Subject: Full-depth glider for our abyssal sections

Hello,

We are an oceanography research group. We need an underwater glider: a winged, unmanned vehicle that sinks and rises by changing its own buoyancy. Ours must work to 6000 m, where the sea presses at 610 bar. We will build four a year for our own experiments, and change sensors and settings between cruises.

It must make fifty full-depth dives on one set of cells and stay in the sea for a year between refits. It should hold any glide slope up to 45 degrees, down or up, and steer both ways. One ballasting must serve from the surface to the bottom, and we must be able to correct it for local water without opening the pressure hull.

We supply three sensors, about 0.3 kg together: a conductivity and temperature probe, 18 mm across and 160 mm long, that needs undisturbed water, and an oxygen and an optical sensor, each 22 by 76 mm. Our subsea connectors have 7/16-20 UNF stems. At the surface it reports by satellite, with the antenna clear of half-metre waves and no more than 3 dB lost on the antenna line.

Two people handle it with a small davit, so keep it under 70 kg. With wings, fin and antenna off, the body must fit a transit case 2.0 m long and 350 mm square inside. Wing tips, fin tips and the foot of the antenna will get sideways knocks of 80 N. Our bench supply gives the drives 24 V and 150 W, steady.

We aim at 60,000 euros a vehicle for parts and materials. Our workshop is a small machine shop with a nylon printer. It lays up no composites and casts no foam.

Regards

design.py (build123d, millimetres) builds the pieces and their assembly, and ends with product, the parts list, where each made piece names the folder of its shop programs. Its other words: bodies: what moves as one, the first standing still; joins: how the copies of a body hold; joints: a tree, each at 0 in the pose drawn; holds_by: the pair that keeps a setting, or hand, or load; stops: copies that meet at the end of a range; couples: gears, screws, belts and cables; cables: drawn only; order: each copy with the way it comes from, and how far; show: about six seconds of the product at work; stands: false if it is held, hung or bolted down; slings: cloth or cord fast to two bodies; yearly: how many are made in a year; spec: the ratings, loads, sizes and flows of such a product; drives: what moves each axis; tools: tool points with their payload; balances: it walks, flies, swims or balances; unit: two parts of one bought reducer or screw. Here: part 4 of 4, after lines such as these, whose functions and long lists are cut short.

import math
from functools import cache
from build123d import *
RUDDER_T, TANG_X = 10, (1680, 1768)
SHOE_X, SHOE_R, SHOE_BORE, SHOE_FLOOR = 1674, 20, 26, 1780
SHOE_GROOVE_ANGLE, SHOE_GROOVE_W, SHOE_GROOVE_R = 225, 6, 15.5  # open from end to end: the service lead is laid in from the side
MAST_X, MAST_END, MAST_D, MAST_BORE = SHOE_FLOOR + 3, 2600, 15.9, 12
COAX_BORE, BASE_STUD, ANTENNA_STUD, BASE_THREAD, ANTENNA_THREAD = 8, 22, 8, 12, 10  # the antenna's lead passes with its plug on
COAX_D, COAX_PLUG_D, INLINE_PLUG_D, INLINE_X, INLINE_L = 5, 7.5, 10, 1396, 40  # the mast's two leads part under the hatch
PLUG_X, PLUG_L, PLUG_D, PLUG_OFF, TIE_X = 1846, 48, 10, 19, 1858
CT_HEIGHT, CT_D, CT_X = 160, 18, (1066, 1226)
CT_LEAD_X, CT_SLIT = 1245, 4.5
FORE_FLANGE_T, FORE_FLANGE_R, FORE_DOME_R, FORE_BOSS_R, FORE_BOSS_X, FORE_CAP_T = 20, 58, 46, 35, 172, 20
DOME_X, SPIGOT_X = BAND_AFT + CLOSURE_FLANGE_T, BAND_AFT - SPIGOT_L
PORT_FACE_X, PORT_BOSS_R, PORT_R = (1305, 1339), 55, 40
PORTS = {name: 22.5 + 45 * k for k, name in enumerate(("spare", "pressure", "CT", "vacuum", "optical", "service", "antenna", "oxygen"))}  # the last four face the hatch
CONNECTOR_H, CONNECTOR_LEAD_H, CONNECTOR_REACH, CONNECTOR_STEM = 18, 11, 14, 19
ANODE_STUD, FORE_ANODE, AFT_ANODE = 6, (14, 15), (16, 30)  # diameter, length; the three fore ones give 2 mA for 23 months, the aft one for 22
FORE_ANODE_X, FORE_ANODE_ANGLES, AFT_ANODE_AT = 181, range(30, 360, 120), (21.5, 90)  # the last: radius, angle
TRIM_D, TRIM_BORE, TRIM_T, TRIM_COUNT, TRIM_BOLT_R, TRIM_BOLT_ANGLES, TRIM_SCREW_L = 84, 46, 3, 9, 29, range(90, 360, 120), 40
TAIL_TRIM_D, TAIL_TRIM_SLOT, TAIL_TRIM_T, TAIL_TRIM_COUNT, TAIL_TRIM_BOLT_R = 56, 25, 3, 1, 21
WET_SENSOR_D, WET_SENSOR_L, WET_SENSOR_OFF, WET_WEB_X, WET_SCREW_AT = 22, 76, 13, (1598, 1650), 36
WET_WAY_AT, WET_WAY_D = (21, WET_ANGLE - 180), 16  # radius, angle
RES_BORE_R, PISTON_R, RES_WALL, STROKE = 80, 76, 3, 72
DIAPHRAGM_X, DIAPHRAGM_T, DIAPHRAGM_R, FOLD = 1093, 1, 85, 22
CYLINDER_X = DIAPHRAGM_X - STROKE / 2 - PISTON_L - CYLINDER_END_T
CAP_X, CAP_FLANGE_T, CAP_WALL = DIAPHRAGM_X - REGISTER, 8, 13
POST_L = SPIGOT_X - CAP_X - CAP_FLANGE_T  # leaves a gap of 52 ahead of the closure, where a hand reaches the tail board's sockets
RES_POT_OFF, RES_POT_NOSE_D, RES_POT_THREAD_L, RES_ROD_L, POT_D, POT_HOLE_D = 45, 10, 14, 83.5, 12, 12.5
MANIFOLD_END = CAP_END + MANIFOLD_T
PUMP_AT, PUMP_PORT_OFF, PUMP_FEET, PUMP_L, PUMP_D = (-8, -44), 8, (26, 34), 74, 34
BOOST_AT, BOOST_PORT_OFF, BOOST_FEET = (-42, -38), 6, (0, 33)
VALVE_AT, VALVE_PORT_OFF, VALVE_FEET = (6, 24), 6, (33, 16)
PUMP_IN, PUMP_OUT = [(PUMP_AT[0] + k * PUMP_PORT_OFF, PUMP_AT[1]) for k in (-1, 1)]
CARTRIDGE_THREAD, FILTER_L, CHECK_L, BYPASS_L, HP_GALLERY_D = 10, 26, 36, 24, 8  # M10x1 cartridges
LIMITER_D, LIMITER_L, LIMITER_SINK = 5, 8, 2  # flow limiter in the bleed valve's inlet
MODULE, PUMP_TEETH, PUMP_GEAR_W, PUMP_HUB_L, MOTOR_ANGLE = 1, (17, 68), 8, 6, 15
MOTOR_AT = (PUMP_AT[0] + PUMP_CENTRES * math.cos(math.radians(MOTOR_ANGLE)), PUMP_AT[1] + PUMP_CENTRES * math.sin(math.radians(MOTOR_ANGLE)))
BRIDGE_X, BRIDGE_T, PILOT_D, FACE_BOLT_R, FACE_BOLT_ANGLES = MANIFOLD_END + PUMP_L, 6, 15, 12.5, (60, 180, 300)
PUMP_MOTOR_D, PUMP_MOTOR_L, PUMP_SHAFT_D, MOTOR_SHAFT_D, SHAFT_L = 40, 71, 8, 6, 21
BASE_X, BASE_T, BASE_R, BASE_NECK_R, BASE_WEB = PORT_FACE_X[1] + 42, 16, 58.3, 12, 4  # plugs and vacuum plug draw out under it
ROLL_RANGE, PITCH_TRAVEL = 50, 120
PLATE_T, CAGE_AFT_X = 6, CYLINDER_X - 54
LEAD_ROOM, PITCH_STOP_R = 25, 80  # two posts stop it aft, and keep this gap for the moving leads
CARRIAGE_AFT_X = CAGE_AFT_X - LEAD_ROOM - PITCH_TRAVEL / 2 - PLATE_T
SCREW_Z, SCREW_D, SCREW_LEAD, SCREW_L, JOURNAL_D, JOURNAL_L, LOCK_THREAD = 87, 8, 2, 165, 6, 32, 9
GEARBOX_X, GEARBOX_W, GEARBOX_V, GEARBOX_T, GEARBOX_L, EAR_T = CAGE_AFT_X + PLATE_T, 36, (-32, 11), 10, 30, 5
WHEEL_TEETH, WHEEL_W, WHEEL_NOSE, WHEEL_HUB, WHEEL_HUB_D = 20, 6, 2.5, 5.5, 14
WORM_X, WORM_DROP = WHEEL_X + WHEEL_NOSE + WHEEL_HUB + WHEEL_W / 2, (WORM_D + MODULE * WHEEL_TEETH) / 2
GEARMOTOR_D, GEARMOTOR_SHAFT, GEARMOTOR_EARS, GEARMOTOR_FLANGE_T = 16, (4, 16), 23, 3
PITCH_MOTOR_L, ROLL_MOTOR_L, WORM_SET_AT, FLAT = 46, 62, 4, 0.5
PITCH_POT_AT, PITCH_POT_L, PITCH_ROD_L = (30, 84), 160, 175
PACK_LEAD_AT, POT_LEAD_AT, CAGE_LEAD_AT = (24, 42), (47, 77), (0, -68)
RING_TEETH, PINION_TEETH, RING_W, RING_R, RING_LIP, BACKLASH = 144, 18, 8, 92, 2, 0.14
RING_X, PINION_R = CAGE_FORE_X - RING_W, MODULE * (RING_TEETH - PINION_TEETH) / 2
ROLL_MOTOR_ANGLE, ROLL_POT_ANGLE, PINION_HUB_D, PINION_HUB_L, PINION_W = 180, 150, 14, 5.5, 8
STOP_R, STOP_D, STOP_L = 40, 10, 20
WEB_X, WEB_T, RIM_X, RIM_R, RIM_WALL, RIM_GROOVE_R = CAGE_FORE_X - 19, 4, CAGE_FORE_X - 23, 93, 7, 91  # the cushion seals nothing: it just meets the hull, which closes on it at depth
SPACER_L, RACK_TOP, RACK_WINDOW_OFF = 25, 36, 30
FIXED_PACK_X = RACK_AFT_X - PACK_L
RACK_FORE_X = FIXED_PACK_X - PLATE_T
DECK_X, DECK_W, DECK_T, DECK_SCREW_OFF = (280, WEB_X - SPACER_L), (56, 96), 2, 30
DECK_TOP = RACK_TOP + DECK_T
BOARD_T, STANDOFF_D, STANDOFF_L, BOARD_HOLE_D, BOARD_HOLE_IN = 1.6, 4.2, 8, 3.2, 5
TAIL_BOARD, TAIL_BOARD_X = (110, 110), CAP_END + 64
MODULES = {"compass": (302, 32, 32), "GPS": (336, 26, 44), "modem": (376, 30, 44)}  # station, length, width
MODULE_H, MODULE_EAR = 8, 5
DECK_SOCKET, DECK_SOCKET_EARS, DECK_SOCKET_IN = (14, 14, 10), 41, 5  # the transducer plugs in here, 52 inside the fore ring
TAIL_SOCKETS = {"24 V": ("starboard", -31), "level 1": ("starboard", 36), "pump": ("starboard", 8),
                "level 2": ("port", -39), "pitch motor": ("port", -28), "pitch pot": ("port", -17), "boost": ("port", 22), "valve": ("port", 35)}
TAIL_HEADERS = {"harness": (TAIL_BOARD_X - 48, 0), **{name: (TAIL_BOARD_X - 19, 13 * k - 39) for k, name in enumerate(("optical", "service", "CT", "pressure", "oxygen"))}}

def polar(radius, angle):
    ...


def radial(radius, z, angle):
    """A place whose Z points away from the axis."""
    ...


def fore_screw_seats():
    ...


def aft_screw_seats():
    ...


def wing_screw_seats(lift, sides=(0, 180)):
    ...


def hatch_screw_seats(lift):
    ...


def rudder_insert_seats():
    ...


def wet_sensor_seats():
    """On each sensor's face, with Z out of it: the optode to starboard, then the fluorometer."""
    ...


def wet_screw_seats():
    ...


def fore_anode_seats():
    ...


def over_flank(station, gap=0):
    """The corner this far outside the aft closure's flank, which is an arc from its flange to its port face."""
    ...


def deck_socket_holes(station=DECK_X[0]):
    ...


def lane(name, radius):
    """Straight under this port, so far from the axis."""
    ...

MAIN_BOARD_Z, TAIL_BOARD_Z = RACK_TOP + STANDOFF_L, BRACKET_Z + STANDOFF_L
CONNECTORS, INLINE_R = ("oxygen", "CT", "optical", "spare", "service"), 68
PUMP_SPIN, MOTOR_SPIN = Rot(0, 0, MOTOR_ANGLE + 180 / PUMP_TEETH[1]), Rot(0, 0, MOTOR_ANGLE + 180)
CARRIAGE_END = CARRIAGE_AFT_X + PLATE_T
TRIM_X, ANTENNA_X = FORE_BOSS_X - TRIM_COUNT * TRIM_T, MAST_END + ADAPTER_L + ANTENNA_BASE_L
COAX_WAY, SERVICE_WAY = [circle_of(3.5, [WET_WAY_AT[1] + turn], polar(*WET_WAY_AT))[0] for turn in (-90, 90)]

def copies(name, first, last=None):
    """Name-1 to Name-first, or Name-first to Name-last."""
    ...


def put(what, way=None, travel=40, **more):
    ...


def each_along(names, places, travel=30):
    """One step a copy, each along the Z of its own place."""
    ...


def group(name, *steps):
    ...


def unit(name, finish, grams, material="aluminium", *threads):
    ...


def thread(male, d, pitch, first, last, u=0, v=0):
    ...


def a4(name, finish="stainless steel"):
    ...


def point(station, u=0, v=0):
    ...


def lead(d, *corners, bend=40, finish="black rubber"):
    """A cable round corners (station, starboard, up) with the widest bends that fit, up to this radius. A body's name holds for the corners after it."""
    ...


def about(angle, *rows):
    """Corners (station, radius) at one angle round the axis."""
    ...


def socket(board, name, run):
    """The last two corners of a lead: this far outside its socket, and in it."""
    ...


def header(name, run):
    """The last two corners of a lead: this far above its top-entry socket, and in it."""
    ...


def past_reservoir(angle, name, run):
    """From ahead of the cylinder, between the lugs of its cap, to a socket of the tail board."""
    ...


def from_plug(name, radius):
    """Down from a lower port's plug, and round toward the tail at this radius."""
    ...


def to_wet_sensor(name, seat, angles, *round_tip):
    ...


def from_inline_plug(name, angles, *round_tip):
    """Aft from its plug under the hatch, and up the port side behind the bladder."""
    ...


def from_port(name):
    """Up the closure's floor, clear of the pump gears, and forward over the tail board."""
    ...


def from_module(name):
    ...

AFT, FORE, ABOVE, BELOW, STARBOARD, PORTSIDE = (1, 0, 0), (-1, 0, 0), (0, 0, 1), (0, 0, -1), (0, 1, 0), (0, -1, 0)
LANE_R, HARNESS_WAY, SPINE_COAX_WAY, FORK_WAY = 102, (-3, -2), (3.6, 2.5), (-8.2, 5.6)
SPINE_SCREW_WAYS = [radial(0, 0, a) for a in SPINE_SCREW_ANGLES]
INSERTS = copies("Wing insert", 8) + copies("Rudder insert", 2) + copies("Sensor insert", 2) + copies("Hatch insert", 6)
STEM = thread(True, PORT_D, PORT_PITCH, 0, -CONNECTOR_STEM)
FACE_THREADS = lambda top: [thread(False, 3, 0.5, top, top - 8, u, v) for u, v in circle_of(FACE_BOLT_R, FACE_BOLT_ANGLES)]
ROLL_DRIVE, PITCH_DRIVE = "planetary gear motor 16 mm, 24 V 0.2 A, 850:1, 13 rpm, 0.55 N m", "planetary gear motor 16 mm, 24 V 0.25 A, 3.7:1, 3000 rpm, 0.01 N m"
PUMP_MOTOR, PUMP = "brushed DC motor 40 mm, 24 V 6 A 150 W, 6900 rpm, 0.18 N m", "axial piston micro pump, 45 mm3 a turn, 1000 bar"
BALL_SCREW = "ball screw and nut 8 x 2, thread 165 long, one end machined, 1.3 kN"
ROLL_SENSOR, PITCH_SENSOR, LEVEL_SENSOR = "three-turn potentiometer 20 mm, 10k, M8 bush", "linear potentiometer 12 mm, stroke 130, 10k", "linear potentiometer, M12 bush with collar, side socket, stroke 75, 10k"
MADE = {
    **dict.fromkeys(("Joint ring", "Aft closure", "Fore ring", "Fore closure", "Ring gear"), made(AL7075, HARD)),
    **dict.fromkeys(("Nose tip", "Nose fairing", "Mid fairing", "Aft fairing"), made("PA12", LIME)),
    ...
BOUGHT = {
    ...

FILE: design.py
    "Reservoir screw": a4("ISO4762 M4x12"), "Retainer screw": a4("ISO10642 M5x12"), "Post screw": a4("ISO4762 M5x16"), "Manifold screw": a4("ISO4762 M4x25"),
    "Foot screw": a4("ISO4762 M4x16"), "Bridge screw": a4("ISO10642 M3x12"), "Bracket screw": a4("ISO4762 M4x8"), "Board screw": a4("ISO4762 M3x6"),
    "Hub screw": a4("ISO4762 M4x10"), "Spine screw": a4("ISO10642 M4x10"), "Roll motor screw": a4("ISO4762 M3x6"), "Ring gear screw": a4("ISO10642 M4x25"),
    "Rod screw": a4("ISO4762 M4x16"), "Gearbox screw": a4("ISO10642 M4x16"), "Ball nut screw": a4("ISO4762 M3x10"), "Pitch motor screw": a4("ISO4762 M3x8"),
    "Tie screw": a4("ISO4762 M4x16"), "Keel screw": a4("ISO4762 M5x16"), "Rack screw": a4("ISO10642 M4x45"), "Trim screw": a4(f"ISO4762 M4x{TRIM_SCREW_L}"),
    "Tail weight screw": a4("ISO4762 M4x10"), "Deck screw": a4("ISO4762 M3x8"), "Module screw": a4("ISO4762 M3x6"), "Lock nut": a4("ISO7040 M6"), "Pitch pot nut": a4("ISO4032 M3"),
    "Wing insert": {"bought": "INSERT M5x8"}, "Piston insert": {"bought": "INSERT M5x8"}, "Rudder insert": {"bought": "INSERT M5x6"}, "Sensor insert": {"bought": "INSERT M4x8"},
    "Hatch insert": {"bought": "INSERT M4x5"}, "Standoff": {"bought": "STANDOFF M3x8"}, "Clinch nut": {"bought": "CLINCH M3"},
    "Roll stop": unit("round spacer M5 x 20, tapped through, outside 10, stainless", "stainless steel", 10, "stainless steel", thread(False, 5, 0.8, 0, STOP_L)), "Stop screw": a4("ISO4762 M5x12"),
    "Pitch stop": unit("round spacer M5 x 25, tapped through, outside 10, aluminium", "aluminium", 4, "aluminium", thread(False, 5, 0.8, 0, LEAD_ROOM)),
    "Keel dowel": unit("dowel pin ISO 8734 4 m6 x 12, stainless", "stainless steel", 1.2, "stainless steel"),
    "Screw bearing inner": {"bought": "BEARING 686"}, "Screw bearing outer": {"bought": "BEARING 686"},
    "Worm bearing inner": {"bought": "BEARING 684"}, "Worm bearing outer": {"bought": "BEARING 684"},
    "Roll bush": unit("flanged plain bush 25 x 28 x 16.5, flange 35, plastic", "dark grey plastic", 3.7, "filled pa6 with solid lubricant"),
    "Rod bush": unit("flanged plain bush 8 x 10 x 7.5, flange 15, plastic", "dark grey plastic", 0.45, "filled pa6 with solid lubricant"),
    "Cage cable bush": unit("nylon cable bush 14 x 16, push-in", "black plastic", 0.5, "PA6"),
    "Carriage cable bush": unit("nylon cable bush 4.5 x 6.5, push-in", "black plastic", 0.15, "PA6"),
    "Spacer": unit("aluminium round spacer M4 x 25, plain, outside 8", "aluminium", 2.4),
    "Frame post": unit("male-female hexagon standoff M5 x 100 + 8, 8 across flats, stainless", "stainless steel", 43, "stainless steel", thread(False, 5, 0.8, 0, 12), thread(True, 5, 0.8, POST_L, POST_L + 8)),
    "Level pot nut": unit("thin panel nut M12x1, 17 across flats", "stainless steel", 4, "stainless steel", thread(False, POT_D, 1, 0, 4)),
    "Transducer": unit("potted acoustic transducer 12 kHz, 6000 m, 7/16-20 stem with face seal", "black rubber", 210, "potted ceramic", STEM),
    "Bulkhead connector": unit("subsea bulkhead connector, 4 pole, 7/16-20 with face seal and right-angle plug, 700 bar", "black rubber", 45, "stainless steel 316", STEM),
    "Coax connector": unit("subsea coaxial bulkhead connector, 50 ohm, 0.2 dB at 1.6 GHz, 7/16-20 with face seal and right-angle plug, 700 bar", "black rubber", 45, "stainless steel 316", STEM),
    "Pressure sensor": unit("pressure sensor 700 bar, 3.5 kilohm bridge, 3.3 V, 7/16-20 stem with face seal", "stainless steel", 60, "stainless steel 316", STEM),
    "Vacuum plug": unit("vacuum and relief plug 7/16-20 with face seal", "stainless steel", 28, "stainless steel 316", STEM),
    "Anode": unit("zinc anode 14 x 15 on an M4 stud", "grey steel", 17, "zinc", thread(True, 4, 0.7, 0, -ANODE_STUD)),
    "Aft anode": unit("zinc anode 16 x 30 on an M4 stud", "grey steel", 43, "zinc", thread(True, 4, 0.7, 0, -ANODE_STUD)),
    "Coax plug": unit("subsea coaxial in-line plug and socket, 50 ohm, 0.2 dB at 1.6 GHz, 7.5 across, 700 bar", "black rubber", 6, "neoprene"),
    "Service lead plug": unit("subsea in-line plug and socket, 4 pole, 10 across, 700 bar", "black rubber", 9, "neoprene"),
    "Deck socket": unit("keyed panel socket and plug, 2 pole, with two M3 ears", "black plastic", 4, "PA6", *[thread(False, 3, 0.5, 0, -4, *spot) for spot in deck_socket_holes(0)]),
    "Relief valve": unit("relief valve M10x1 with face seal, opens at 3 bar", "stainless steel", 18, "stainless steel", thread(True, 10, 1, 0, -8)),
    "Flow limiter": unit("screw-in flow limiter M5, pressure compensated, 3 cm3/s, 700 bar", "stainless steel", 1, "stainless steel", thread(True, LIMITER_D, 0.8, 0, -LIMITER_L)),
    "Bladder screen": unit("sintered filter disc 10 x 3, 100 micron", "stainless steel", 1.2, "sintered stainless steel"),
    "CT sensor": unit("conductivity and temperature sensor with guard, 10 V 25 mA, 6000 m", "#14161a anodised aluminium", 120, "titanium"),
    "Oxygen sensor": unit("oxygen optode 22 mm, 10 V 30 mA, RS-232, end connector, 6000 m", "grey steel", 95, "titanium"),
    "Optical sensor": unit("fluorometer 22 mm, 10 V 25 mA, RS-232, end connector, 6000 m", "black plastic", 95, "titanium"),
    "Antenna": unit("potted GPS and Iridium antenna, M10x1 stud", "#6f8288 plastic", 22, "epoxy", thread(True, ANTENNA_THREAD, 1, 0, -ANTENNA_STUD)),
    "Service plug": unit("subsea in-line socket, 4 pole, with dummy plug", "black rubber", 12, "neoprene"),
    "Plug tie": unit("double-loop cable tie 5 mm", "white plastic", 1, "PA6"),
    "Diaphragm": unit("rolling diaphragm 160 x 152 x 48, fabric-reinforced NBR", "black rubber", 54, "rubber NBR"),
    "Bladder clamp": unit("low-profile band clamp 121 x 9, stainless 316", "stainless steel", 28, "stainless steel 316"),
    "Level pot": unit(LEVEL_SENSOR, "black plastic", 24, "aluminium", thread(True, POT_D, 1, 0, -RES_POT_THREAD_L)),
    "Level pot rod": unit(LEVEL_SENSOR, "stainless steel", 8, "stainless steel", thread(True, 3, 0.5, 0, 7)),
    "Pitch pot": unit(PITCH_SENSOR, "black plastic", 42, "aluminium", thread(True, 10, 1, 0, PLATE_T)),
    "Pitch pot rod": unit(PITCH_SENSOR, "stainless steel", 16, "stainless steel", thread(True, 3, 0.5, 0, 10)),
    "Roll pot": unit(ROLL_SENSOR, "blue plastic", 20, "aluminium", thread(True, 8, 0.75, 0, WEB_T)),
    "Roll pot shaft": unit(ROLL_SENSOR, "stainless steel", 2.5, "stainless steel"),
    "Filter": unit("screw-in oil filter M10x1, 20 micron, with seals", "stainless steel", 12, "stainless steel", thread(True, 10, 1, 0, -CARTRIDGE_THREAD)),
    "Check valve": unit("screw-in ball check valve M10x1, 700 bar, with seals", "stainless steel", 15, "stainless steel", thread(True, 10, 1, 0, -CARTRIDGE_THREAD)),
    "Bypass valve": unit("screw-in relief valve M10x1, nose to side, opens at 4 bar, 5 cm3/s, with seals", "stainless steel", 12, "stainless steel", thread(True, 10, 1, 0, -CARTRIDGE_THREAD)),
    "Fill plug": unit("screw plug DIN910 M10x1, steel, hexagon head 10", "zinc steel", 12.2, "mild steel S235", thread(True, 10, 1, -1.5, -8)),
    "Fill plug ring": unit("flat sealing ring DIN 7603 10 x 13.5 x 1, copper, for M10", "copper", 0.6, "copper"),
    "Boost pump": unit("micro gear pump with motor, 24 V 0.5 A, 5 bar, 3 cm3/s", "grey steel", 190, "stainless steel"),
    "Bleed valve": unit("solenoid valve 2/2, normally shut, 24 V 0.5 A, 700 bar", "grey steel", 170, "stainless steel"),
    "Main pump": unit(PUMP, "bright steel", 500, "steel", *FACE_THREADS(PUMP_L)),
    "Main pump shaft": unit(PUMP, "bright steel", 20, "steel"),
    "Pump motor": unit(PUMP_MOTOR, "black paint", 469, "steel", *FACE_THREADS(0)),
    "Pump motor shaft": unit(PUMP_MOTOR, "bright steel", 11, "steel"),
    "Roll motor": unit(ROLL_DRIVE, "bright steel", 66, "steel"), "Roll motor shaft": unit(ROLL_DRIVE, "bright steel", 2.5, "steel"),
    "Pitch motor": unit(PITCH_DRIVE, "bright steel", 48, "steel"), "Pitch motor shaft": unit(PITCH_DRIVE, "bright steel", 2.5, "steel"),
    "Ball screw": unit(BALL_SCREW, "bright steel", 68, "bearing steel", thread(True, JOURNAL_D, 1, JOURNAL_L - LOCK_THREAD, JOURNAL_L)),
    "Ball nut": unit(BALL_SCREW, "grey steel", 19, "bearing steel"),
    "Moving pack": unit("lithium sulfuryl chloride primary battery pack, 49 D cells 7s7p, 24 V 105 Ah, with 15 A fuse, protection diodes, thermistor, keyed plug and foam end pads", "#2f5fa8 plastic", 5850, "cells"),
    "Fixed pack": unit("lithium sulfuryl chloride primary battery pack, 24 D cells 3s8p, 10 V 120 Ah, with 3 A fuse, protection diodes, thermistor, keyed plug and foam end pads", "#2f5fa8 plastic", 2870, "cells"),
    "Compass": unit("three-axis compass and tilt module, 5 V 20 mA, serial", "green plastic", 15),
    "GPS receiver": unit("GPS receiver module, 5 V 60 mA, serial", "grey steel", 16),
    "Satellite modem": unit("Iridium modem module with antenna switch, 5 V 1.5 A, serial", "grey steel", 25),
}

product = {
    "name": "Underwater glider",
    "yearly": 4,
    "balances": True,
    "stands": False,
    "pieces": {**{name: {"folder": name.lower().replace(" ", "_"), **piece} for name, piece in MADE.items()}, **BOUGHT},
    "bodies": {
        "frame": ["Hull barrel-1"],
        "cage": ["Cage fore plate-1", "Cage aft plate-1", "Ring gear-1", *copies("Roll bush", 2), *copies("Guide rod", 4), *copies("Ring gear screw", 4), *copies("Rod screw", 4), "Pitch gearbox-1",
                 *copies("Gearbox screw", 4), *copies("Screw bearing outer", 2), "Worm bearing outer-1", "Pitch motor-1", *copies("Pitch motor screw", 2), "Pitch pot rod-1", "Pitch pot nut-1", "Cage cable bush-1",
                 *copies("Pitch stop", 2), *copies("Stop screw", 2, 3)],
        "carriage": ["Carriage fore plate-1", "Carriage aft plate-1", "Moving pack-1", "Keel-1", *copies("Keel screw", 4), *copies("Rod bush", 8), *copies("Tie rod", 4), *copies("Tie screw", 8),
                     "Ball nut-1", *copies("Ball nut screw", 4), "Pitch pot-1", "Carriage cable bush-1", *copies("Keel dowel", 4)],
        "screw": ["Ball screw-1", *copies("Screw bearing inner", 2), "Worm wheel-1", "Set screw-5", "Lock nut-1"],
        "worm": ["Worm-1", "Worm set screw-1", "Worm bearing inner-1", "Pitch motor shaft-1"],
        "roll pinion": ["Roll pinion-1", "Roll motor shaft-1", "Set screw-3"],
        "roll sensor": ["Roll pinion-2", "Roll pot shaft-1", "Set screw-4"],
        "piston": ["Reservoir piston-1", "Piston insert-1", "Diaphragm retainer-1", "Retainer screw-1", *copies("Level pot rod", 2)],
        "pump rotor": ["Main pump shaft-1", "Pump gear-1", "Set screw-1"],
        "motor rotor": ["Pump motor shaft-1", "Motor pinion-1", "Set screw-2"],
    },
    # Screws and set screws in the dry hull go in with medium threadlocker, those in the sea with a barrier paste; neither is listed as a join
    "joins": [
        *[[f"{a}-1", f"{b}-1", "glue"] for a, b in (("Fore ring", "Hull barrel"), ("Hull barrel", "Joint ring"),
                                                  ("Nose tip", "Nose fairing"), ("Nose fairing", "Mid fairing"), ("Tail foam", "Aft fairing"), ("CT sensor", "Sensor pedestal"),
                                                  ("Mast", "Mast sleeve"), ("Antenna adapter", "Mast"))],
        *[[f"Wing core-{k}", f"Wing-{k}", "glue"] for k in (1, 2)],
        *[[name, "Aft fairing-1", "press"] for name in INSERTS], ["Piston insert-1", "Reservoir piston-1", "press"],  # knurled and melted in
        *[[name, "Board bracket-1" if k < 4 else "Deck-1", "press"] for k, name in enumerate(copies("Standoff", 8))],
        *[[name, "Carriage fore plate-1" if k < 4 else "Carriage aft plate-1", "press"] for k, name in enumerate(copies("Rod bush", 8))],
        *[[name, "Keel-1", "press"] for name in copies("Keel dowel", 4)], ["Bladder screen-1", "Bladder base-1", "press"],
        ["Roll bush-1", "Cage fore plate-1", "press"], ["Roll bush-2", "Cage aft plate-1", "press"],
        *[[name, "Deck-1", "press"] for name in copies("Clinch nut", 6)],
        ["Cage cable bush-1", "Cage aft plate-1", "press"], ["Carriage cable bush-1", "Carriage aft plate-1", "press"],
        ["Worm bearing outer-1", "Pitch gearbox-1", "glue"], ["Worm bearing inner-1", "Worm-1", "glue"],  # retaining compound
        ["Bladder clamp-1", "Bladder-1", "clamp"], ["Bladder-1", "Bladder base-1", "press"],  # the bladder is stretched over its base
        ["Plug tie-1", "Mast sleeve-1", "tie"], ["Plug tie-1", "Service plug-1", "tie"],
    ],
    "joints": [
        {"name": "roll", "type": "hinge", "on": "frame", "moves": "cage", "at": point(CAGE_AFT_X), "axis": AFT, "range": [-ROLL_RANGE, ROLL_RANGE]},
        {"name": "pitch", "type": "slide", "on": "cage", "moves": "carriage", "at": point(CARRIAGE_AFT_X), "axis": AFT, "range": [-PITCH_TRAVEL / 2, PITCH_TRAVEL / 2]},
        {"name": "buoyancy", "type": "slide", "on": "frame", "moves": "piston", "at": point(DIAPHRAGM_X), "axis": AFT, "range": [-STROKE / 2, STROKE / 2], "holds_by": "load"},  # the oil places it, behind the check valve and the shut bleed valve
        {"name": "pitch screw", "type": "hinge", "on": "cage", "moves": "screw", "at": point(GEARBOX_X, 0, SCREW_Z), "axis": AFT},
        {"name": "pitch worm", "type": "hinge", "on": "cage", "moves": "worm", "at": point(WORM_X, 0, SCREW_Z - WORM_DROP), "axis": STARBOARD},
        {"name": "roll pinion", "type": "hinge", "on": "frame", "moves": "roll pinion", "at": point(WEB_X, *polar(PINION_R, ROLL_MOTOR_ANGLE)), "axis": AFT},
        {"name": "roll sensor", "type": "hinge", "on": "frame", "moves": "roll sensor", "at": point(WEB_X, *polar(PINION_R, ROLL_POT_ANGLE)), "axis": AFT},
        {"name": "pump", "type": "hinge", "on": "frame", "moves": "pump rotor", "at": point(BRIDGE_X, *PUMP_AT), "axis": AFT},
        {"name": "pump motor", "type": "hinge", "on": "frame", "moves": "motor rotor", "at": point(BRIDGE_X, *MOTOR_AT), "axis": AFT},
    ],
    "stops": [
        {"joint": "pitch", "at": -PITCH_TRAVEL / 2, "between": ["Carriage fore plate-1", "Roll bush-1"]}, {"joint": "pitch", "at": PITCH_TRAVEL / 2, "between": ["Carriage aft plate-1", "Pitch stop-1"]},
        {"joint": "buoyancy", "at": -STROKE / 2, "between": ["Reservoir piston-1", "Reservoir cylinder-1"]}, {"joint": "buoyancy", "at": STROKE / 2, "between": ["Diaphragm retainer-1", "Reservoir cap-1"]},
    ],
    "couples": [
        {"follows": "roll pinion", "drive": "roll", "ratio": RING_TEETH / PINION_TEETH, "between": ["Roll pinion-1", "Ring gear-1"]},
        {"follows": "roll sensor", "drive": "roll", "ratio": RING_TEETH / PINION_TEETH, "between": ["Roll pinion-2", "Ring gear-1"]},
        {"follows": "pitch screw", "drive": "pitch", "ratio": -360 / SCREW_LEAD, "between": ["Ball screw-1", "Ball nut-1"], "unit": True},
        {"follows": "pitch worm", "drive": "pitch screw", "ratio": -WHEEL_TEETH, "between": ["Worm-1", "Worm wheel-1"]},
        {"follows": "pump motor", "drive": "pump", "ratio": -PUMP_TEETH[1] / PUMP_TEETH[0], "between": ["Motor pinion-1", "Pump gear-1"]},
    ],
    "slings": [["Diaphragm-1", "frame", "piston"]],  # fabric-reinforced rubber that rolls between piston and wall
    "drives": [
        # 0.55 N m x 8 x 0.95; 13 rpm / 8. Brush friction through 850:1 holds about 3.4 N m, over twice what the keel asks.
        {"joint": "roll", "by": ["Roll motor-1", "Roll motor shaft-1"], "rated": 4.2, "peak": 6, "speed": 10, "brake": False},
        # 0.01 N m x 20 x 0.4 on a lead of 2; 3000 rpm / 20 x 2. The worm locks itself.
        {"joint": "pitch", "by": ["Pitch motor-1", "Pitch motor shaft-1"], "rated": 220, "peak": 440, "speed": 5, "brake": False},
        # 0.18 N m x 4 x 0.95 against the 0.55 N m that the pump takes at 610 bar; 6900 rpm / 4 gives 1.2 cm3/s. Its driver chops at 9.7 A, which is the peak.
        #   It runs 19 minutes a dive at most; its 15 W of loss go through the bridge into the pump and its oil.
        {"joint": "pump", "by": ["Pump motor-1", "Pump motor shaft-1"], "rated": 0.68, "peak": 1.1, "speed": 10350, "brake": False},
    ],
    "tools": [{"on": "CT sensor-1", "at": point(CT_X[0], 0, CT_HEIGHT), "payload_kg": 0.3}],
    # Supply. 10 V, 2 A: fixed pack to the main board. Its processor sleeps on a micropower regulator, and switches each load on only while it is used:
    #   modem (own 5 V 3 A converter), GPS and compass (a 5 V regulator each), transducer and echo amplifier, and the CT, oxygen and optical sensors (a switch and a resettable fuse each).
    #   Asleep the vehicle takes 0.1 mA; sampling 3% of the time and 5 minutes of radio a dive, about 7 mA on average, or 23 months.
    #   24 V, 12 A: moving pack to the tail board, whose fuse, crowbar diode and main switch feed every drive and its own 5 V and 3.3 V.
    # Tail board: pump motor (5 A, chopped at 9.7 A by a shunt and comparator), boost pump 0.5 A and bleed valve 0.5 A by MOSFETs, each on its own lead; pitch and roll motors
    #   by H-bridges limited to 0.5 and 0.3 A, their peak ratings; pitch pot, level pots, pump current, pack voltage and thermistor to its converter; the pressure bridge to a
    #   24-bit ratiometric converter, by a plug of a series of its own; the CT sensor to counters on a 2 ppm clock; oxygen, optical and service leads to its line drivers.
    # Main board: roll pot, pack voltage and thermistor, echo, and the hull's pressure and humidity, which show a leak. The harness in the spine carries the three sensor supplies,
    #   the serial link, the run line and the roll motor's pair.
    # Radio: low-loss 50 ohm coaxial cable, 5 across, runs from the modem through the spine to a coaxial connector in the closure, and on by an in-line plug under the hatch.
    #   At 1.6 GHz, 1.2 m in the hull at 0.44 dB/m, 1.4 m of solid sea cable at 0.62, two plugs and the antenna switch lose 2.3 dB, of the 3 that Iridium allows.
    # Stop: there is no button; a magnet drawn along the skin sets or resets the latching reed switch on the main board. Open, it cuts both packs off from everything.
    "cables": [
        # The two moving leads each make half a turn round the spine, one to port and one to starboard, which lies down flat between the plates.
        lead(5, "carriage", (CARRIAGE_AFT_X, *PACK_LEAD_AT), (CARRIAGE_END + 10, *PACK_LEAD_AT), *about(100, (CARRIAGE_END + 10, 66)), *about(140, (CARRIAGE_END + 12, 68)),
             "cage", *about(195, (CAGE_AFT_X - 15, 68)), *about(238, (CAGE_AFT_X - 15, 70)), (CAGE_AFT_X - 15, -3, CAGE_LEAD_AT[1]),
             (GEARBOX_X + 21, -3, CAGE_LEAD_AT[1]), *about(315, (GEARBOX_X + 29, 88)), "frame", *about(355, (GEARBOX_X + 33, 96)), *past_reservoir(24, "24 V", 21), bend=20, finish="red rubber"),

        lead(3, "carriage", (CARRIAGE_AFT_X - 19, PITCH_POT_AT[0] + POT_D / 2, PITCH_POT_AT[1] - 1), (CARRIAGE_AFT_X - 19, *POT_LEAD_AT), (CARRIAGE_END + 12, *POT_LEAD_AT),
             *about(52, (CARRIAGE_END + 12, 64)), *about(15, (CARRIAGE_END + 12, 66)), "cage", *about(335, (CAGE_AFT_X - 12, 66)), *about(298, (CAGE_AFT_X - 12, 68)), (CAGE_AFT_X - 12, 3.5, CAGE_LEAD_AT[1]),
             (GEARBOX_X + 12, 3.5, CAGE_LEAD_AT[1]), *about(262, (GEARBOX_X + 14, 86)), *about(228, (GEARBOX_X + 29, 82)), "frame", *about(188, (GEARBOX_X + 36, 92)), *past_reservoir(156, "pitch pot", 21), bend=20, finish="grey rubber"),
        lead(3, "cage", (WORM_X, -58, SCREW_Z - WORM_DROP - GEARMOTOR_D / 2), (WORM_X, -58, 36), *about(190, (WORM_X, 68)), *about(235, (WORM_X, 66)), *about(250, (GEARBOX_X + 23, 88)), *about(222, (GEARBOX_X + 33, 100)),
             "frame", *about(185, (GEARBOX_X + 38, 102)), *past_reservoir(152, "pitch motor", 17), finish="red rubber"),
        lead(3, (CYLINDER_X - 11, RES_POT_OFF + RES_POT_NOSE_D / 2, 0), (CYLINDER_X - 11, 72, 0), *about(33, (CYLINDER_X - 9, LANE_R), (CAP_X + 18, LANE_R)), (SPIGOT_X - 10, 66, 62), *socket("tail", "level 1", 13), finish="grey rubber"),
        lead(3, (CYLINDER_X - 11, -RES_POT_OFF - RES_POT_NOSE_D / 2, 0), (CYLINDER_X - 11, -72, 0), *past_reservoir(148, "level 2", 13), finish="grey rubber"),
        lead(5, (MANIFOLD_END + 9, MOTOR_AT[0] + PUMP_MOTOR_D / 2, MOTOR_AT[1]), (MANIFOLD_END + 9, 78, MOTOR_AT[1]), (TAIL_BOARD_X + TAIL_SOCKETS["pump"][1], 80, 10), *socket("tail", "pump", 21), finish="red rubber"),
        lead(3, (MANIFOLD_END + 56, BOOST_AT[0] - 11, BOOST_AT[1]), (MANIFOLD_END + 56, -72, BOOST_AT[1]), *socket("tail", "boost", 17), finish="red rubber"),
        lead(3, (MANIFOLD_END + 55, *VALVE_AT), (MANIFOLD_END + 69, *VALVE_AT), (MANIFOLD_END + 69, -68, VALVE_AT[1]), *socket("tail", "valve", 13), finish="red rubber"),
        *[from_port(name) for name in TAIL_HEADERS if name in PORTS],
        lead(6, *socket("main", "harness", 27)[::-1], (WEB_X - 15, *HARNESS_WAY), (CYLINDER_X - 9.5, *HARNESS_WAY), (CYLINDER_X - 9.5, HARNESS_WAY[0], LANE_R),
             *header("harness", LANE_R - TAIL_BOARD_Z - BOARD_T - 3), bend=19, finish="grey rubber"),
        lead(COAX_D, (MODULES["modem"][0] + 8, 8, DECK_TOP + MODULE_H), (MODULES["modem"][0] + 8, 8, 65), (WEB_X - 12, 8, 65), (WEB_X - 12, *SPINE_COAX_WAY), (CYLINDER_X - 10, *SPINE_COAX_WAY),
             (CYLINDER_X - 10, 5, LANE_R), (CAP_X + 24, 12, 101), (SPIGOT_X - 10, 32, 80), (1244, 32, 76), (1277, 34, 60), (1277, 17, 0),
             *about(PORTS["antenna"], (1279, PORT_R), (PORT_FACE_X[1] - CONNECTOR_STEM, PORT_R)), bend=16, finish="#b07a4a rubber"),
        lead(3, (MODULES["GPS"][0] + 13, -6, DECK_TOP + 6), (MODULES["modem"][0] - 15, -6, DECK_TOP + 6), finish="#b07a4a rubber"),
        lead(3, *about(ROLL_MOTOR_ANGLE, *[(WEB_X - ROLL_MOTOR_L + 4, PINION_R + GEARMOTOR_D / 2 + out) for out in (0, 12)]), *about(150, (WEB_X - 42, 82)), (WEB_X - 11, -40, 64),
             *socket("main", "roll motor", 31), finish="grey rubber"),
        lead(3, *about(ROLL_POT_ANGLE, *[(WEB_X - 20, PINION_R + 10 + out) for out in (0, 13)]), *about(118, (WEB_X - 18, 86)), *about(80, (WEB_X - 11, 82)), *socket("main", "roll pot", 31), finish="grey rubber"),
        lead(4, (FIXED_PACK_X, -RACK_WINDOW_OFF, 0), (RACK_FORE_X - 16, -RACK_WINDOW_OFF, 0), (RACK_FORE_X - 16, -52, 22), (RACK_FORE_X + 2, -46, 46), *socket("main", "10 V", 22), finish="red rubber"),
        *[from_module(name) for name in MODULES],
        # The transducer's own lead is coiled in the fore closure, and is plugged in before that goes on.
        lead(3, (FORE_BOSS_X + CONNECTOR_STEM, 0, 0), (204, 0, 0), *[(212 + 2.5 * k, *polar(22, 45 * k + 45)) for k in range(9)], (238, 0, 22), (254, -4, 22), (268, 0, 31), (DECK_X[0], 0, 31)),
        lead(3, (DECK_X[0] + DECK_SOCKET[0], 0, 31), (306, 0, 31), (328, 46, 28), (342, 46, 42), (362, 28, 48.6), socket("main", "transducer", 0)[1]),
        # The CT lead is plugged in before the aft fairing goes on. The other wet leads come aft along the belly with no slack, and are plugged through the hatch.
        lead(4, (CT_X[1], 0, CT_HEIGHT), (CT_LEAD_X, 0, CT_HEIGHT), *about(90, over_flank(CT_LEAD_X, 3)[::-1]), *about(98, over_flank(1290, 3.5)[::-1]),
             *about(PORTS["CT"], over_flank(1326, 4)[::-1], *[(PORT_FACE_X[1] + CONNECTOR_LEAD_H, r) for r in (69, PORT_R + CONNECTOR_REACH)]), bend=14),
        to_wet_sensor("oxygen", wet_sensor_seats()[0], (296, 295, 308), (1555, 43, 332), (1563, 32, 67)),
        to_wet_sensor("optical", wet_sensor_seats()[1], (242, 239, 226), (1552, 34, 191)),
        *[lead(d, *from_plug(name, INLINE_R), (INLINE_X, *lane(name, INLINE_R))) for name, d in (("antenna", COAX_D), ("service", 4))],
        lead(COAX_D, *from_inline_plug("antenna", (272, 267), (1568, 32, 260), (1575, 39, 166), (1578, 32, 114)), (WET_WEB_X[0] - 2, *COAX_WAY), *about(WET_WAY_AT[1], (WET_WEB_X[1] + 1, 16.5)),
             (SHOE_X - 6, *FORK_WAY), (TANG_X[1] + 3, *FORK_WAY), (MAST_X - 1, -1.5, 1), (1850, 0, 0), (ANTENNA_X - ANTENNA_STUD, 0, 0)),
        lead(4, *from_inline_plug("service", (260, 262), (1559, 38, 231), (1563, 25, 197), (1580, 22, 117)), (WET_WEB_X[0] - 2, *SERVICE_WAY), (WET_WEB_X[1] + 4, *SERVICE_WAY), *about(180, (1661, 22)),
             *about(SHOE_GROOVE_ANGLE, (SHOE_X - 7, SHOE_GROOVE_R + 2.2), (1820, SHOE_GROOVE_R + 2.2), (1836, PLUG_OFF), (PLUG_X, PLUG_OFF))),
    ],
    "order": [
        group("fore ring", put("Fore ring-1"), put(["Fore lap seal-1", "Fore inner lap seal-1"], AFT)), group("joint ring", put("Joint ring-1"), put(["Aft lap seal-1", "Aft inner lap seal-1"], FORE)),
        group("hull", put("Hull barrel-1"), put("@fore ring", FORE), put("@joint ring", AFT)),
        group("piston", put("Reservoir piston-1"), put("Piston insert-1", AFT), put("Diaphragm-1", AFT), put("Diaphragm retainer-1", AFT), put("Retainer screw-1", AFT),
              *[put([f"Level pot-{k}", f"Level pot rod-{k}"], FORE, 60) for k in (1, 2)]),
        group("pump drive", put("Pump bridge-1"), put(["Pump motor-1", "Pump motor shaft-1"], FORE), put(copies("Bridge screw", 3), AFT)),
        group("pipe", put("Stand pipe-1"), put("Pipe seal-1", FORE), put("Pipe seal-2", AFT)),
        group("bracket", put("Board bracket-1"), put(copies("Standoff", 4), BELOW)),
        group("engine", put("Reservoir cylinder-1"), put("@piston", AFT, 150), put(copies("Level pot nut", 2), FORE, 60),
              put("Reservoir cap-1", AFT), put(copies("Reservoir screw", 8), FORE), put("Fill plug ring-1", AFT), put("Fill plug-1", AFT), put("Relief valve-1", AFT),
              put(copies("Port seal", 2), AFT), put("Manifold-1", AFT), put(copies("Manifold screw", 4), AFT),
              put("Filter-1", PORTSIDE), put("Check valve-1", BELOW, 50), put("Bypass valve-1", ABOVE), put("Flow limiter-1", AFT), put(copies("Port seal", 3, 8), AFT), put("Boost pump-1", AFT), put("Bleed valve-1", AFT),
              put(["Main pump-1", "Main pump shaft-1"], AFT), put(copies("Foot screw", 10), AFT, 90), put("@pump drive", AFT), put(copies("Bridge screw", 4, 6), AFT),
              put("Pump gear-1", AFT), put("Motor pinion-1", AFT), *each_along(copies("Set screw", 2), [spin * radial(0, 0, 180) for spin in (PUMP_SPIN, MOTOR_SPIN)], 10),
              put("@pipe", AFT), put("@bracket", AFT, 130), put(copies("Bracket screw", 2), AFT), put("Tail board-1", ABOVE), put(copies("Board screw", 4), ABOVE)),
        group("keel", put("Keel-1"), put(copies("Keel dowel", 2), FORE), put(copies("Keel dowel", 3, 4), AFT)),
        group("carriage", put("Carriage aft plate-1"), put([*copies("Rod bush", 5, 8), "Carriage cable bush-1"], AFT), put(["Ball screw-1", "Ball nut-1"], AFT, 110), put(copies("Ball nut screw", 4), AFT),
              put(["Pitch pot-1", "Pitch pot rod-1"], FORE, 100), put(copies("Tie rod", 4), FORE), put(copies("Tie screw", 5, 8), AFT), put("@keel", FORE), put(copies("Keel screw", 3, 4), AFT),
              put("Moving pack-1", FORE, 200), put("Carriage fore plate-1", FORE), put(copies("Rod bush", 4), FORE), put(copies("Tie screw", 4), FORE), put(copies("Keel screw", 2), FORE)),
        group("gearbox", put("Pitch gearbox-1"), *[put([f"Screw bearing inner-{k}", f"Screw bearing outer-{k}"], FORE) for k in (2, 1)], put("Cage aft plate-1", FORE), put(copies("Gearbox screw", 4), FORE), put(["Roll bush-2", "Cage cable bush-1"], AFT),
              put(copies("Pitch stop", 2), FORE), put(copies("Stop screw", 2, 3), AFT)),
        group("worm drive", put(["Pitch motor-1", "Pitch motor shaft-1"]), put("Worm-1", STARBOARD), put("Worm set screw-1", BELOW, 10)),
        group("cage", put("@carriage"), put(copies("Guide rod", 4), FORE, 370), put("@gearbox", AFT), put(copies("Rod screw", 4), AFT), put("Pitch pot nut-1", AFT),
              put("Cage fore plate-1", FORE), put("Roll bush-1", FORE), put("Ring gear-1", FORE), put(copies("Ring gear screw", 4), FORE),
              put("Worm wheel-1", AFT), put("Lock nut-1", AFT), put("Set screw-5", ABOVE, 10), put("@worm drive", PORTSIDE, lead=math.pi * MODULE, at=point(WORM_X, 0, SCREW_Z - WORM_DROP)),
              put(copies("Pitch motor screw", 2), PORTSIDE), put(["Worm bearing inner-1", "Worm bearing outer-1"], STARBOARD)),
        group("deck", put("Deck-1"), put(copies("Standoff", 5, 8) + copies("Clinch nut", 6), BELOW), put("Main board-1", ABOVE), put(copies("Board screw", 5, 8), ABOVE),
              put(["Compass-1", "GPS receiver-1", "Satellite modem-1"], ABOVE), put("Deck socket-1", BELOW), put(copies("Module screw", 8), ABOVE)),
        group("shifter", put("Bulkhead-1"), put("Bulkhead cushion-1", FORE), put("Roll stop-1", AFT), put("Stop screw-1", FORE), put("Spine-1", AFT), *each_along(copies("Spine screw", 2), SPINE_SCREW_WAYS, 12),
              put(["Roll motor-1", "Roll motor shaft-1"], FORE), put(copies("Roll motor screw", 2), FORE), put(["Roll pot-1", "Roll pot shaft-1"], FORE), put(copies("Roll pinion", 2), AFT),
              *each_along(copies("Set screw", 3, 4), [radial(0, 0, a) for a in (ROLL_MOTOR_ANGLE, ROLL_POT_ANGLE)], 10),
              put(copies("Spacer", 4), FORE), put("Rack plate-1", FORE), put(copies("Tie rod", 5, 8), FORE), put(copies("Rack screw", 4), AFT, 50), put("Fixed pack-1", FORE, 200),
              put("Rack plate-2", FORE), put(copies("Tie screw", 9, 12), FORE), put("@deck", ABOVE), put(copies("Deck screw", 4), ABOVE),
              put("@cage", AFT, 420)),
        group("frame", put("Aft closure-1"), put("Aft seal-2", FORE), put("Aft seal-1", FORE), put(copies("Bulkhead connector", len(CONNECTORS)), AFT), put(["Coax connector-1", "Pressure sensor-1", "Vacuum plug-1", "Aft anode-1"], AFT),
              *[put(name, AFT) for name in copies("Tail weight", TAIL_TRIM_COUNT)], put(copies("Tail weight screw", 2), AFT),
              put(copies("Frame post", 4), FORE), put("@engine", FORE, 240), put(copies("Post screw", 4), FORE), put("Base seal-1", AFT), put("Bladder base-1", AFT), put("Bladder screen-1", AFT),
              put("Bladder-1", AFT), put("Bladder clamp-1", AFT, 190),
              put("Spine hub-1", FORE), put(copies("Hub screw", 4), FORE, 50), put("@shifter", FORE), *each_along(copies("Spine screw", 3, 4), SPINE_SCREW_WAYS, 12)),
        group("nose", put("Fore closure-1"), put("Fore seal-2", AFT), put("Fore seal-1", AFT), put("Transducer-1", FORE), *each_along(copies("Anode", len(FORE_ANODE_ANGLES)), fore_anode_seats())),
        group("fore fairing", put("Mid fairing-1"), put("Nose fairing-1", FORE), put("Nose tip-1", FORE)),
        group("tail", put("Aft fairing-1"), *each_along(INSERTS, wing_screw_seats(0) + rudder_insert_seats() + wet_screw_seats() + hatch_screw_seats(0)), *each_along(["Oxygen sensor-1", "Optical sensor-1"], wet_sensor_seats(), 90),
              *each_along(copies("Sensor set screw", 2), wet_screw_seats()), put("Tail foam-1", FORE, 240)),
        group("sensor", put("Sensor pedestal-1"), put("CT sensor-1", FORE)),
        group("mast", put("Mast-1"), put("Mast sleeve-1", FORE, 270), put("Antenna adapter-1", AFT), put("Antenna base-1", AFT), put("Antenna-1", AFT), put("Mast shoe-1", FORE, 60),
              put("Mast set screw-1", ABOVE), put("Mast set screw-2", BELOW), put("Tail collar-1", FORE, 140), *each_along(["Service plug-1"], [radial(0, 0, SHOE_GROOVE_ANGLE)]), put("Plug tie-1", in_place="tied")),
        group("starboard wing", put("Wing-1"), put("Wing core-1", PORTSIDE, 330)), group("port wing", put("Wing-2"), put("Wing core-2", STARBOARD, 330)),
        put("@hull"), put("@frame", AFT, 980), put(copies("Aft closure screw", 6), AFT), put("@nose", FORE, 70), put(copies("Fore closure screw", 6), FORE),
        *[put(name, FORE, 60) for name in copies("Trim weight", TRIM_COUNT)], put(copies("Trim screw", 3), FORE),
        put("@fore fairing", FORE, 1100), *each_along(copies("Fore fairing screw", 3), fore_screw_seats()),
        put("@sensor", ABOVE), put(copies("Pedestal screw", 2), ABOVE, 50), put("@tail", AFT, 350), *each_along(copies("Aft fairing screw", 8), aft_screw_seats()),
        put("@mast", AFT, 130), put("Rudder-1", ABOVE, 200), put(["Fore rudder screw-1", "Aft rudder screw-1"], PORTSIDE, 60),
        put(["Coax plug-1", "Service lead plug-1"], BELOW), put("Hatch-1", BELOW), *each_along(copies("Hatch screw", 6), hatch_screw_seats(0)),
        put("@starboard wing", STARBOARD), put("@port wing", PORTSIDE), *each_along(copies("Wing screw", 8), wing_screw_seats(0)),
    ],
    "show": [
        {"move": {"buoyancy": -34, "pitch": -55}, "seconds": 1.5},
        {"move": {"roll": 40}, "seconds": 1},
        {"move": {"roll": -40}, "seconds": 1.2},
        {"move": {"roll": 0, "buoyancy": 34, "pitch": 55, "pump": 1440}, "seconds": 2},
        {"move": {"buoyancy": 0, "pitch": 0}, "seconds": 1},
    ],
    "spec": {
        "grams": 62000,
        "size": [2760, 1000, None], "volts": 24, "watts": 150,
        "loads": [
            {"in": "Manifold-1", "bar": 610}, {"in": "Stand pipe-1", "bar": 610},
            {"in": "Hull barrel-1", "bar": 610}, {"in": "Aft closure-1", "bar": 610}, {"in": "Fore closure-1", "bar": 610},  # the sea presses from outside
        ],
        "flows": [{"of": "oil", "bar": 610, "in": point(MANIFOLD_END + 4, *PUMP_OUT), "out": point(BASE_X), "bore": 2}],
    },
}
